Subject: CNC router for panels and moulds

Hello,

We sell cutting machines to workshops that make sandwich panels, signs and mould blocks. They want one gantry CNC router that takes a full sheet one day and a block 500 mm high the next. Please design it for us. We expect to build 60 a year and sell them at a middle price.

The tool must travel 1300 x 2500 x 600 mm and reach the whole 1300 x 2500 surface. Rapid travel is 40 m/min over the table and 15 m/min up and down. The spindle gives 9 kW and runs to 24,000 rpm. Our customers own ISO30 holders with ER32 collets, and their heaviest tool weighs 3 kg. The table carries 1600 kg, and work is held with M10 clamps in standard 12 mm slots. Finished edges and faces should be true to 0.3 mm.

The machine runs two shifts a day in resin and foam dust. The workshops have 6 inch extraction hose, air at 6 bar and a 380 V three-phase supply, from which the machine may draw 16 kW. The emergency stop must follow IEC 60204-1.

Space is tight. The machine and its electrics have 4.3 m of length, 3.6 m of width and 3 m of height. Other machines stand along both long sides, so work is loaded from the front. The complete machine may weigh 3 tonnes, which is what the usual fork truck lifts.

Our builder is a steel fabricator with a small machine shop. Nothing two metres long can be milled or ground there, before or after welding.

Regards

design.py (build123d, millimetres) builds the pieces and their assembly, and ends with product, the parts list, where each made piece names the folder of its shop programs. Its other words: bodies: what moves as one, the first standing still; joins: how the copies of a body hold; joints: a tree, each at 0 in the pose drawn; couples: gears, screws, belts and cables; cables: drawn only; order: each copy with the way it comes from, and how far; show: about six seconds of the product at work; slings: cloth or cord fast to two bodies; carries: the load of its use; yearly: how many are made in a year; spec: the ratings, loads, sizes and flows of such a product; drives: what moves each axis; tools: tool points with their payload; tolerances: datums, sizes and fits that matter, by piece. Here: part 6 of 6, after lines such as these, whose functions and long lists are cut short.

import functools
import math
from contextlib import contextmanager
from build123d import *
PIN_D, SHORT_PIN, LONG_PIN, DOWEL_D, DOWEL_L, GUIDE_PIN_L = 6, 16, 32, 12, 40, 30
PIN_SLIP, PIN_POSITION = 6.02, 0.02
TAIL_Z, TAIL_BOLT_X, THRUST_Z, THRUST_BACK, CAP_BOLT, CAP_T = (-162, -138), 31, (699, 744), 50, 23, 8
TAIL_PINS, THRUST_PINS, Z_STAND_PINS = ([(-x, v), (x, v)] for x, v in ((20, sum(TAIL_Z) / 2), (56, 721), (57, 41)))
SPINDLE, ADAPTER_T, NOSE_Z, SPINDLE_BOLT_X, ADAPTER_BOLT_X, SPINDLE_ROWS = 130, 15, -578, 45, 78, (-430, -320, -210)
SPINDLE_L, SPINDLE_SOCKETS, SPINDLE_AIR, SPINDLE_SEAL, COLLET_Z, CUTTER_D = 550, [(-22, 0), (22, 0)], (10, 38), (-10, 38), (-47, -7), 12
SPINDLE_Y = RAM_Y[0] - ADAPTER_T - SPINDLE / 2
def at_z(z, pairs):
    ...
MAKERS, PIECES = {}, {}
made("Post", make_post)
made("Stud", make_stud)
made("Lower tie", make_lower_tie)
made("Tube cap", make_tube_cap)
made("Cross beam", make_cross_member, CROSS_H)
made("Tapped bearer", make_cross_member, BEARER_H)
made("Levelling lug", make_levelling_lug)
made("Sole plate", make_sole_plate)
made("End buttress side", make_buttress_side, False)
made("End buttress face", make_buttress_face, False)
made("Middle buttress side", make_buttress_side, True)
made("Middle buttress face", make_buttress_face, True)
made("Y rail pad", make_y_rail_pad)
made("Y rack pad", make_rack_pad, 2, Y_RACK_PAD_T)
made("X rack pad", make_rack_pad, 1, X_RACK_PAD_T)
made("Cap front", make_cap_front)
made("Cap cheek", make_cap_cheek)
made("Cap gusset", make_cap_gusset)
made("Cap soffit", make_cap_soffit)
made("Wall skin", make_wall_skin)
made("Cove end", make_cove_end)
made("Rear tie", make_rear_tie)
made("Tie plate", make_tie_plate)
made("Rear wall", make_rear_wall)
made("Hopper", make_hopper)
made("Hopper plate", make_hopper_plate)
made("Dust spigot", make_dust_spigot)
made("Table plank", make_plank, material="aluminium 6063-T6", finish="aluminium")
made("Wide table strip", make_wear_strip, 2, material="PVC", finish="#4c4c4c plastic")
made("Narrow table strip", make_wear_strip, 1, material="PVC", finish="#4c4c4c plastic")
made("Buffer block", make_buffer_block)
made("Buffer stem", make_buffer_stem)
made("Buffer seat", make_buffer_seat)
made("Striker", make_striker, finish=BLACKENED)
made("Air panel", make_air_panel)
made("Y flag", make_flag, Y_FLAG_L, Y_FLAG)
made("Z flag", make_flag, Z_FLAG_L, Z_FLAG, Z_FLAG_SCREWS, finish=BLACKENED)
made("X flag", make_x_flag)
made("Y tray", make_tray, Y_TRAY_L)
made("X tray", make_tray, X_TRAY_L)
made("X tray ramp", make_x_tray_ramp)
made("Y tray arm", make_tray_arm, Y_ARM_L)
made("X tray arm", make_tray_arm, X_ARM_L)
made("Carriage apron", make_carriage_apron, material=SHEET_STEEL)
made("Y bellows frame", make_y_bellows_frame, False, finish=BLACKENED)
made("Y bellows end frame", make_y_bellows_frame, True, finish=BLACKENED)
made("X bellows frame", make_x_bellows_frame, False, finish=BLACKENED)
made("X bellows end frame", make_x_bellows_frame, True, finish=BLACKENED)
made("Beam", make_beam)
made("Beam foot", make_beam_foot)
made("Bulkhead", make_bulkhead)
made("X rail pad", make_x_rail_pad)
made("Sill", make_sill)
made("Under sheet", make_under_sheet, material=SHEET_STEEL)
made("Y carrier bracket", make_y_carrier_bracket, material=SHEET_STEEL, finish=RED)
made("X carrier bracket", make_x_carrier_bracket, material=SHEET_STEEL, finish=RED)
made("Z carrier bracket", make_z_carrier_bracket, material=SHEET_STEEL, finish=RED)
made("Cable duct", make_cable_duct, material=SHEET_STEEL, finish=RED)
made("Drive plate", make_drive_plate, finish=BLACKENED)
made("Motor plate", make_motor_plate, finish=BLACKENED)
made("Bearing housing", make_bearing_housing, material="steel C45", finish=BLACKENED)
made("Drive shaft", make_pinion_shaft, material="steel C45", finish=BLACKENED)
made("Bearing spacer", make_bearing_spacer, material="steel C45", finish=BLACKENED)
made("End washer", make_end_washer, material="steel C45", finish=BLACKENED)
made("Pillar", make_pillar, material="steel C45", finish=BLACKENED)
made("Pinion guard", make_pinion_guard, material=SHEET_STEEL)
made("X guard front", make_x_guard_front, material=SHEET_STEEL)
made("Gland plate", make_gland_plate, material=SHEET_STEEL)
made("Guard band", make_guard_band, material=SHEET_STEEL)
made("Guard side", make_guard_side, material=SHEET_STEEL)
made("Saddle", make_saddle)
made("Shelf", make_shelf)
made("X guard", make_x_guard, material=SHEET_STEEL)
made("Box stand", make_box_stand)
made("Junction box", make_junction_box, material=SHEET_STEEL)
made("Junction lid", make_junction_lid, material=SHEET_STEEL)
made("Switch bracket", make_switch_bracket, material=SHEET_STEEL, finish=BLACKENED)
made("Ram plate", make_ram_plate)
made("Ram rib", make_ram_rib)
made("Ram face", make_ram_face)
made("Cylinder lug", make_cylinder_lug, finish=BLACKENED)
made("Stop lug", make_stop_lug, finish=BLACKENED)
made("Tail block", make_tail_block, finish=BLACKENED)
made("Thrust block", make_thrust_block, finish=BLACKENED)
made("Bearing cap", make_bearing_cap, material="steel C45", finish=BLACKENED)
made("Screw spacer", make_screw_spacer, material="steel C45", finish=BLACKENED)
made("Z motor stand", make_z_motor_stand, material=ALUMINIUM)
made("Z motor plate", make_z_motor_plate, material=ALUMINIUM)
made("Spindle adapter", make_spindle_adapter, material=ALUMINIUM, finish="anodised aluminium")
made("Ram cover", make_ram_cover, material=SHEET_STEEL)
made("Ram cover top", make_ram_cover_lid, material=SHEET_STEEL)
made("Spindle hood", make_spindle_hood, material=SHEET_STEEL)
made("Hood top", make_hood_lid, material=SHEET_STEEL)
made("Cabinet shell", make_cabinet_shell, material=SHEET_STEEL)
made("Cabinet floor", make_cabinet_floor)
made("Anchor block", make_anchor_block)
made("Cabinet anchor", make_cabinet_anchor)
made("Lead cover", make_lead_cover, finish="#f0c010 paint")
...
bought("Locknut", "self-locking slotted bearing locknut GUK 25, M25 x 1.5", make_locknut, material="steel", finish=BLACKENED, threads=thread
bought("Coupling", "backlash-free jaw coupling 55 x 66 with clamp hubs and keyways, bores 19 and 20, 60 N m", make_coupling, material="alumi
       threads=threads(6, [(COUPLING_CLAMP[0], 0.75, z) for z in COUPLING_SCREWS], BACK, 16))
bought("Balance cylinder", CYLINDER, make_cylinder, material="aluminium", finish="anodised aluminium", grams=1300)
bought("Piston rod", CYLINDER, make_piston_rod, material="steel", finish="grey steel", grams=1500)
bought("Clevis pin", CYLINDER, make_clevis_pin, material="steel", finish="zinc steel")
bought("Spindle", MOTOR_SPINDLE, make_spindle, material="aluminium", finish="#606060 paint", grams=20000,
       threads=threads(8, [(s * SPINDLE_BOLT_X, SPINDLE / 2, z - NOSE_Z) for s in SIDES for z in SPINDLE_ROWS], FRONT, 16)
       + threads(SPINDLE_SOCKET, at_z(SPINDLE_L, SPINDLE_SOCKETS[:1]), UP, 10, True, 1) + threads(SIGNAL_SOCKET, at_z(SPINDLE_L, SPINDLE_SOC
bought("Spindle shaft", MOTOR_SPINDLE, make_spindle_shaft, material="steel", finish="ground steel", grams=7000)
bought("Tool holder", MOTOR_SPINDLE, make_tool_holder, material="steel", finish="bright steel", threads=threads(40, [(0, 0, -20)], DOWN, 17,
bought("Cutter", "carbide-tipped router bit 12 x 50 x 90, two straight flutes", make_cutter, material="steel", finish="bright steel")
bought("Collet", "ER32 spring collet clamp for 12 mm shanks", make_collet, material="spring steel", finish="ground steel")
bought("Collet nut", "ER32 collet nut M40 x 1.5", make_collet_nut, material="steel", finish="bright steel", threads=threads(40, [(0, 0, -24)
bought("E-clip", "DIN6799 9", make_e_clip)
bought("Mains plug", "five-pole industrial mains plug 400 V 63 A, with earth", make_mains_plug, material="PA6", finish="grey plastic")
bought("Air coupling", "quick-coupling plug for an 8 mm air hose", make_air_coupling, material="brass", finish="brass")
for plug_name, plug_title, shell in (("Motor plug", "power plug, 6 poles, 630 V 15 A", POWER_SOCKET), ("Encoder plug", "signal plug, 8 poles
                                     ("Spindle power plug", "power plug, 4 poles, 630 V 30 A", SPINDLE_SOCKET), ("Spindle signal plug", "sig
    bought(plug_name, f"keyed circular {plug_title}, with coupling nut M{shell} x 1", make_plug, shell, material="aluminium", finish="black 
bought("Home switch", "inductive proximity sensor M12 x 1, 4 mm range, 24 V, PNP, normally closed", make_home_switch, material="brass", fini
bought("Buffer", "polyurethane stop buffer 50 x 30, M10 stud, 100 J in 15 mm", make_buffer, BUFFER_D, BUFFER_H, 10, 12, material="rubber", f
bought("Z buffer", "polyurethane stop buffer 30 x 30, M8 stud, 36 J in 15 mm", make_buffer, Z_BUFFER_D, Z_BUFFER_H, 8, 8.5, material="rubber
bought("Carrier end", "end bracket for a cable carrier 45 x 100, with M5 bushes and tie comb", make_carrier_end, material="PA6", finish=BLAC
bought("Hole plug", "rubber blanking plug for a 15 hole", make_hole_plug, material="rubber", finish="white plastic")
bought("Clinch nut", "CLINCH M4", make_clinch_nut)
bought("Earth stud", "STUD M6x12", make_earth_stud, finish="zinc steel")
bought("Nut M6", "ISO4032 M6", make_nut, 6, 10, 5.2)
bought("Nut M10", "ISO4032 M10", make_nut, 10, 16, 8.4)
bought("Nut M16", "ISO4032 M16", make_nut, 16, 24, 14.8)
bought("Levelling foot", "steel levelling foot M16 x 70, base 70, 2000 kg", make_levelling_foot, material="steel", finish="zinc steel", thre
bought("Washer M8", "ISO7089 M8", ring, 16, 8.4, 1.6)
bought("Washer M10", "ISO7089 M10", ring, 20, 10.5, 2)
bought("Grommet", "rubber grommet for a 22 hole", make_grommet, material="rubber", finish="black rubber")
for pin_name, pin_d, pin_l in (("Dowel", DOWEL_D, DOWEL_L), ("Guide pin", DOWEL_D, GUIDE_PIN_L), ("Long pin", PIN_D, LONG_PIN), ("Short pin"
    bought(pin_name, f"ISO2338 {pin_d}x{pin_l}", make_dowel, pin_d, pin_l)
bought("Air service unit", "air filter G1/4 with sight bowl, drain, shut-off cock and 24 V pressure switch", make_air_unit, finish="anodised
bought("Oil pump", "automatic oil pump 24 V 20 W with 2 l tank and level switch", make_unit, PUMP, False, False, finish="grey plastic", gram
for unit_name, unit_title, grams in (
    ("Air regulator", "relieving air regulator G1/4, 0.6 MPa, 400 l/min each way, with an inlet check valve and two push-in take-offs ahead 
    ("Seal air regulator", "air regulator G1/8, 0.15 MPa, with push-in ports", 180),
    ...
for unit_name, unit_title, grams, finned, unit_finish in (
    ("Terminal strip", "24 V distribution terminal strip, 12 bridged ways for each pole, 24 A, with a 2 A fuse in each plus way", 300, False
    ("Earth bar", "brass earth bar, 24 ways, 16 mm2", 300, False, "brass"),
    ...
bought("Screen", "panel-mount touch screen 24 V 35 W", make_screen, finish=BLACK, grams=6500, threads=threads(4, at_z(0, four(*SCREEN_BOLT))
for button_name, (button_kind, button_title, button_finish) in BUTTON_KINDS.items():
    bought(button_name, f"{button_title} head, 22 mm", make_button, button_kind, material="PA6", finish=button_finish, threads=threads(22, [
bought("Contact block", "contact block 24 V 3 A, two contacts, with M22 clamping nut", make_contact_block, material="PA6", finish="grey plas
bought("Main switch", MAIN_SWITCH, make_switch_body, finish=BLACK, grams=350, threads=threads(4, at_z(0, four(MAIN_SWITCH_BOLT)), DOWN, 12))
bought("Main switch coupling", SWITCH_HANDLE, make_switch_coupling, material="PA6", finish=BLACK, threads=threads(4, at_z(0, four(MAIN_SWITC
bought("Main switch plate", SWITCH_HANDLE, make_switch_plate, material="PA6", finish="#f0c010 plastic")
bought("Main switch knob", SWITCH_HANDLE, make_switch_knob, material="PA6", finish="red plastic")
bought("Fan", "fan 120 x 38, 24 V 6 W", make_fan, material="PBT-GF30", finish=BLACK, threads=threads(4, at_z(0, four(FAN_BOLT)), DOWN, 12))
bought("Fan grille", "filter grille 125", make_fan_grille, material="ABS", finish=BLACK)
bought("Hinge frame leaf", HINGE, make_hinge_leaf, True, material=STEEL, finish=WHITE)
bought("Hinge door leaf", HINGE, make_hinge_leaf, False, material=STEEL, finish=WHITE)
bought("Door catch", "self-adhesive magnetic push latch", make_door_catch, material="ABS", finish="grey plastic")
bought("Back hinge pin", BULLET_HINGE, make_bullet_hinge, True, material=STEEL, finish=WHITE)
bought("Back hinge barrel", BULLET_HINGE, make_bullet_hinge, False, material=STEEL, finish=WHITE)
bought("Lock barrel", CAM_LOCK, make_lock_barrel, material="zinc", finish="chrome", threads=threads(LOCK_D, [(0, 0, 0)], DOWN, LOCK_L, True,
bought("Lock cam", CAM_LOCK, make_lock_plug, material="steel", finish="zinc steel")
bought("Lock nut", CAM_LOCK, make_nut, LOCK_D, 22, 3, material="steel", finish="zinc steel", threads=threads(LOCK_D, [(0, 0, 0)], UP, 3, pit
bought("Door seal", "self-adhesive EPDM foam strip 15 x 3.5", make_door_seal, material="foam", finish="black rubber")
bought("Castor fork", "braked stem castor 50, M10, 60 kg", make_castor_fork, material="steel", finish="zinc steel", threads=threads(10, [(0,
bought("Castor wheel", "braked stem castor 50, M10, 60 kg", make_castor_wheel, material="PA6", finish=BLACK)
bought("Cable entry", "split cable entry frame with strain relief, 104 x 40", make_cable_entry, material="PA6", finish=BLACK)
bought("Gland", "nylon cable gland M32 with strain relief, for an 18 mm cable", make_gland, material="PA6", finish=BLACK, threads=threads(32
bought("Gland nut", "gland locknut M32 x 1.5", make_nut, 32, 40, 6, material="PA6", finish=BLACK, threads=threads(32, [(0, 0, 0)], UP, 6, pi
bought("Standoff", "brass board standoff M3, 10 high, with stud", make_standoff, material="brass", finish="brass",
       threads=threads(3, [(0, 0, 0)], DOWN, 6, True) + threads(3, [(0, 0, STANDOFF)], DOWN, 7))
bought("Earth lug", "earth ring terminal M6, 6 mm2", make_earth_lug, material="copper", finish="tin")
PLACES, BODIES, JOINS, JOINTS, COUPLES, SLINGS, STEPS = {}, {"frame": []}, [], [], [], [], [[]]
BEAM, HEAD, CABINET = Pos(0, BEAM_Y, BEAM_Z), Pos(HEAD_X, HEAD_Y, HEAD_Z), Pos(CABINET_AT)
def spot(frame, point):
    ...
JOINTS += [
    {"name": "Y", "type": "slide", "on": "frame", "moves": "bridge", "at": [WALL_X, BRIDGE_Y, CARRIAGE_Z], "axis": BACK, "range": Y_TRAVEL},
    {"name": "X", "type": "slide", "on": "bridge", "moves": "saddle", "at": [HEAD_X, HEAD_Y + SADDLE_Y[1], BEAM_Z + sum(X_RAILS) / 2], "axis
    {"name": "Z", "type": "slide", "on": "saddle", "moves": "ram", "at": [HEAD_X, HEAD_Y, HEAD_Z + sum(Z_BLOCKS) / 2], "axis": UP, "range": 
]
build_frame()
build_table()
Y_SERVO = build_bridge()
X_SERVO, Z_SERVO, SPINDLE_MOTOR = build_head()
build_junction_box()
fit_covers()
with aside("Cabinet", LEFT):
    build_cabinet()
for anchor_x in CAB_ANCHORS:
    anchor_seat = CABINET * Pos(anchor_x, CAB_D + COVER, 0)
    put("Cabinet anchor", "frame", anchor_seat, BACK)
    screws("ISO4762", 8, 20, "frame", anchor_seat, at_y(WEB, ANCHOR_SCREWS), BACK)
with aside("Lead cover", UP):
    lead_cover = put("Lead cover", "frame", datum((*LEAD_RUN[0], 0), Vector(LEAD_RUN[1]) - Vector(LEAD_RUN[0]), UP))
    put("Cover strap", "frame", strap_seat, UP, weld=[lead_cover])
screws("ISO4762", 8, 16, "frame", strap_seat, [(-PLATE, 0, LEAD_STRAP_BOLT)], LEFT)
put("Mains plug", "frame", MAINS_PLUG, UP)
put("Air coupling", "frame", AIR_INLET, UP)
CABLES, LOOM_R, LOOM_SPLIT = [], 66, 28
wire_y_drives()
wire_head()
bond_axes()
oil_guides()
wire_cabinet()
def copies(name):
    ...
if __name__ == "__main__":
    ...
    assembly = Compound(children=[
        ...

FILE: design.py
        *copies("Cylinder lug"),  # Cylinder lug
        *copies("Z flag"),  # Z flag
        *copies("Cap screw M5x25"),  # Cap screw M5x25
        *copies("Stop lug"),  # Stop lug
        *copies("Cap screw M10x30"),  # Cap screw M10x30
        *copies("Short pin"),  # Short pin
        *copies("Z rail"),  # Z rail
        *copies("Rib grommet"),  # Rib grommet
        *copies("Tail block"),  # Tail block
        *copies("Ram face"),  # Ram face
        *copies("Cap screw M6x16"),  # Cap screw M6x16
        *copies("Z guide block"),  # Z guide block
        *copies("Saddle"),  # Saddle
        *copies("X bellows frame"),  # X bellows frame
        *copies("Cap screw M8x16"),  # Cap screw M8x16
        *copies("Shelf"),  # Shelf
        *copies("Z buffer"),  # Z buffer
        *copies("Switch bracket"),  # Switch bracket
        *copies("Ball screw"),  # Ball screw
        *copies("Ball nut"),  # Ball nut
        *copies("Tail bearing outer ring"),  # Tail bearing outer ring
        *copies("Tail bearing inner ring"),  # Tail bearing inner ring
        *copies("Thrust block"),  # Thrust block
        *copies("Thrust bearing outer ring"),  # Thrust bearing outer ring
        *copies("Thrust bearing inner ring"),  # Thrust bearing inner ring
        *copies("Bearing cap"),  # Bearing cap
        *copies("Cap screw M5x16"),  # Cap screw M5x16
        *copies("Screw spacer"),  # Screw spacer
        *copies("Locknut"),  # Locknut
        *copies("Coupling"),  # Coupling
        *copies("Z motor stand"),  # Z motor stand
        *copies("Z motor plate"),  # Z motor plate
        *copies("Cap screw M6x120"),  # Cap screw M6x120
        *copies("Braked servo"),  # Braked servo
        *copies("Braked servo rotor"),  # Braked servo rotor
        *copies("Balance cylinder"),  # Balance cylinder
        *copies("Piston rod"),  # Piston rod
        *copies("Clevis pin"),  # Clevis pin
        *copies("E-clip"),  # E-clip
        *copies("X guard front"),  # X guard front
        *copies("X guard"),  # X guard
        *copies("Grommet"),  # Grommet
        *copies("Box stand"),  # Box stand
        *copies("Spindle"),  # Spindle
        *copies("Spindle shaft"),  # Spindle shaft
        *copies("Spindle adapter"),  # Spindle adapter
        *copies("Spindle power plug"),  # Spindle power plug
        *copies("Spindle signal plug"),  # Spindle signal plug
        *copies("Tool holder"),  # Tool holder
        *copies("Collet"),  # Collet
        *copies("Collet nut"),  # Collet nut
        *copies("Cutter"),  # Cutter
        *copies("Junction box"),  # Junction box
        *copies("Clinch nut"),  # Clinch nut
        *copies("Earth stud"),  # Earth stud
        *copies("Nut M6"),  # Nut M6
        *copies("Floor grommet"),  # Floor grommet
        *copies("X carrier bracket"),  # X carrier bracket
        *copies("X window edging"),  # X window edging
        *copies("Z carrier bracket"),  # Z carrier bracket
        *copies("Z window edging"),  # Z window edging
        *copies("Cap screw M6x12"),  # Cap screw M6x12
        *copies("Air regulator"),  # Air regulator
        *copies("Seal air regulator"),  # Seal air regulator
        *copies("Tool release valve"),  # Tool release valve
        *copies("Oil manifold"),  # Oil manifold
        *copies("Junction lid"),  # Junction lid
        *copies("Button screw M4x6"),  # Button screw M4x6
        *copies("Y bellows end frame"),  # Y bellows end frame
        *copies("Y bellows frame"),  # Y bellows frame
        *copies("Right front bellows"),  # Right front bellows
        *copies("Right rear bellows"),  # Right rear bellows
        *copies("Right end cover"),  # Right end cover
        *copies("X bellows end frame"),  # X bellows end frame
        *copies("Button screw M6x12"),  # Button screw M6x12
        *copies("Right beam bellows"),  # Right beam bellows
        *copies("Left front bellows"),  # Left front bellows
        *copies("Left rear bellows"),  # Left rear bellows
        *copies("Left end cover"),  # Left end cover
        *copies("Left beam bellows"),  # Left beam bellows
        *copies("Y carrier bracket"),  # Y carrier bracket
        *copies("Button screw M5x16"),  # Button screw M5x16
        *copies("Y window edging"),  # Y window edging
        *copies("Ram cover"),  # Ram cover
        *copies("Ram cover top"),  # Ram cover top
        *copies("Top edging"),  # Top edging
        *copies("Spindle hood"),  # Spindle hood
        *copies("Hood top"),  # Hood top
        *copies("Tapping screw 4.2x9.5"),  # Tapping screw 4.2x9.5
        *copies("Cable duct"),  # Cable duct
        *copies("Duct edging"),  # Duct edging
        *copies("Button screw M5x12"),  # Button screw M5x12
        *copies("Y cable carrier"),  # Y cable carrier
        *copies("X cable carrier"),  # X cable carrier
        *copies("Z cable carrier"),  # Z cable carrier
        *copies("Cabinet floor"),  # Cabinet floor
        *copies("Anchor block"),  # Anchor block
        *copies("Castor fork"),  # Castor fork
        *copies("Castor wheel"),  # Castor wheel
        *copies("Nut M10"),  # Nut M10
        *copies("Cabinet shell"),  # Cabinet shell
        *copies("Right cabinet side"),  # Right cabinet side
        *copies("Partition"),  # Partition
        *copies("Mounting bar"),  # Mounting bar
        *copies("Cabinet shelf"),  # Cabinet shelf
        *copies("Left cabinet side"),  # Left cabinet side
        *copies("Lock keeper"),  # Lock keeper
        *copies("Back hinge pin"),  # Back hinge pin
        *copies("Hinge frame leaf"),  # Hinge frame leaf
        *copies("Hinge door leaf"),  # Hinge door leaf
        *copies("Lower door"),  # Lower door
        *copies("Middle door"),  # Middle door
        *copies("Upper door"),  # Upper door
        *copies("Door catch"),  # Door catch
        *copies("Main switch coupling"),  # Main switch coupling
        *copies("Main switch plate"),  # Main switch plate
        *copies("Button screw M4x20"),  # Button screw M4x20
        *copies("Main switch knob"),  # Main switch knob
        *copies("Mode selector"),  # Mode selector
        *copies("Contact block"),  # Contact block
        *copies("Stop button"),  # Stop button
        *copies("Start button"),  # Start button
        *copies("Emergency stop"),  # Emergency stop
        *copies("Screen"),  # Screen
        *copies("Fan"),  # Fan
        *copies("Fan grille"),  # Fan grille
        *copies("Mounting plate"),  # Mounting plate
        *copies("Terminal strip"),  # Terminal strip
        *copies("Earth bar"),  # Earth bar
        *copies("Breaker"),  # Breaker
        *copies("Drive breaker"),  # Drive breaker
        *copies("Control breaker"),  # Control breaker
        *copies("Mains filter"),  # Mains filter
        *copies("Contactor"),  # Contactor
        *copies("Safety relay"),  # Safety relay
        *copies("Braking resistor"),  # Braking resistor
        *copies("Power supply"),  # Power supply
        *copies("Logic supply"),  # Logic supply
        *copies("Spindle inverter"),  # Spindle inverter
        *copies("Servo drive"),  # Servo drive
        *copies("CNC controller"),  # CNC controller
        *copies("Standoff"),  # Standoff
        *copies("Interface board"),  # Interface board
        *copies("Cap screw M3x6"),  # Cap screw M3x6
        *copies("Main switch"),  # Main switch
        *copies("Button screw M4x16"),  # Button screw M4x16
        *copies("Gland plate"),  # Gland plate
        *copies("Door sill"),  # Door sill
        *copies("Gland"),  # Gland
        *copies("Gland nut"),  # Gland nut
        *copies("Cable entry"),  # Cable entry
        *copies("Cabinet back"),  # Cabinet back
        *copies("Back hinge barrel"),  # Back hinge barrel
        *copies("Door seal"),  # Door seal
        *copies("Lock barrel"),  # Lock barrel
        *copies("Lock nut"),  # Lock nut
        *copies("Lock cam"),  # Lock cam
        *copies("Cabinet anchor"),  # Cabinet anchor
        *copies("Lead cover"),  # Lead cover
        *copies("Cover strap"),  # Cover strap
        *copies("Mains plug"),  # Mains plug
        *copies("Air coupling"),  # Air coupling
    ])

product = {
    "name": "High-rail gantry CNC router 1325",
    "yearly": 60,
    "pieces": {name: PIECES[name] for name in PLACES},
    "bodies": BODIES,
    "joins": JOINS,
    "joints": JOINTS,
    "couples": COUPLES,
    "slings": SLINGS,  # bellows fold along their rails and carriers roll; neither comes taut within the travel
    # Servos give 5.39 N m, 13.8 at peak: through the 4:1 belt and a pinion of 21.2 radius (two on Y, run in step), or the screw of 10 lead, at 90%.
    # The two air cylinders carry 1270 N of the ram's 1510 N, which the Z rating leaves out.
    "drives": [
        {"joint": "Y", "by": Y_SERVO, "rated": 1820, "peak": 4680, "speed": 667},
        {"joint": "X", "by": X_SERVO, "rated": 910, "peak": 2340, "speed": 667},
        {"joint": "Z", "by": Z_SERVO, "rated": 3040, "peak": 7800, "speed": 250, "brake": True},
        {"joint": "spindle", "by": SPINDLE_MOTOR, "rated": 7.2, "peak": 8.6, "speed": 144000},
    ],
    "tools": [{"on": "Tool holder-1", "at": list(spot(HEAD, (0, SPINDLE_Y, NOSE_Z + COLLET_Z[0]))), "payload_kg": 3}],
    # Supply rails: 380 V three-phase, 30 A, from the mains through the main switch, the 40 A breaker and the filter to contactor 2,
    #   through the 16 A breaker to contactor 1, and through the 4 A breaker to both supplies;
    #   24 V, 14 A, from the power supply to the brake and the switch side of the interface board, and through the terminal strip's 2 A fuses to safety relay, cabinet and spindle fans;
    #   24 V, 5 A, from the logic supply to controller, screen, valve, oil pump and the controller's side of the board.
    # Y right, Y left, X and Z servo: servo drives 1 to 4 (3.5 A, 8.5 A peak) behind contactor 1, each by a 4 x 1.5 mm2 cable and an encoder cable.
    # Z brake, 24 V 0.5 A: an instant contact of the safety relay and the board's relay in series, by a pair in the Z motor's cable.
    # Spindle, 19 A: the inverter (25 A) behind contactor 2, by a 4 x 4 mm2 cable; its clamp sensors, thermal switch and fan by a signal cable, with 24 V from the terminal strip.
    # Home switches: the board's four isolated and fused inputs, each by a cable of its own. Air pressure switch: a controller input, which halts the axes.
    # Oil pump: a controller output. Tool release valve: a controller output, through the inverter's standstill contact.
    # Emergency stop (IEC 60204-1, category 1): both channels of the safety relay, with the braking resistor's thermal switch in series. Its instant contacts
    #   drop the Z brake and make drives and inverter brake (the spindle in 1.4 s); after 3 s the others take the torque off and open both contactors. The green button resets it.
    # Earth: the mains core ends on the earth bar, which has 6 mm2 wires to mounting plate, gland plate, cabinet and all four doors, and on to frame, beam, junction box and ram.
    "cables": CABLES,
    "order": STEPS[0],
    # Dowel holes are reamed through both pieces once these are aligned and bolted; the blind ones under the motor stand are held close, with a slip fit.
    "tolerances": {
        "together": [["Saddle", "Shelf"], ["Ram plate", "Thrust block"], ["Ram plate", "Tail block"], ["Z motor stand", "Z motor plate"],
                     ["Left carriage", "Beam foot"], ["Right carriage", "Beam foot"]],
        **{name: {"features": [{"at": list(p), "size": "H7", "position": PIN_POSITION} for p in at_z(z, Z_STAND_PINS)]}
           for name, z in (("Thrust block", THRUST_Z[1] - SHORT_PIN / 4), ("Z motor stand", SHORT_PIN / 4))},
    },
    "carries": [{"on": [copy for copy in BODIES["frame"] if "table strip" in copy], "newtons": 15700}],
    "show": [
        {"move": {"Y": -800, "X": -330, "spindle": 720}, "seconds": 1.2},
        {"move": {"Z": -570, "spindle": 1440}, "seconds": 0.9},
        {"move": {"X": 400, "spindle": 2160}, "seconds": 0.9},
        {"move": {"Y": 500, "spindle": 2880}, "seconds": 1.3},
        {"move": {"X": -330, "spindle": 3600}, "seconds": 0.9},
        {"move": {"Y": 0, "X": 0, "Z": 0, "spindle": 4320}, "seconds": 1.2},
    ],
    "spec": {"grams": 2500000, "size": [None, None, 2550], "volts": 380, "watts": 16000},
}
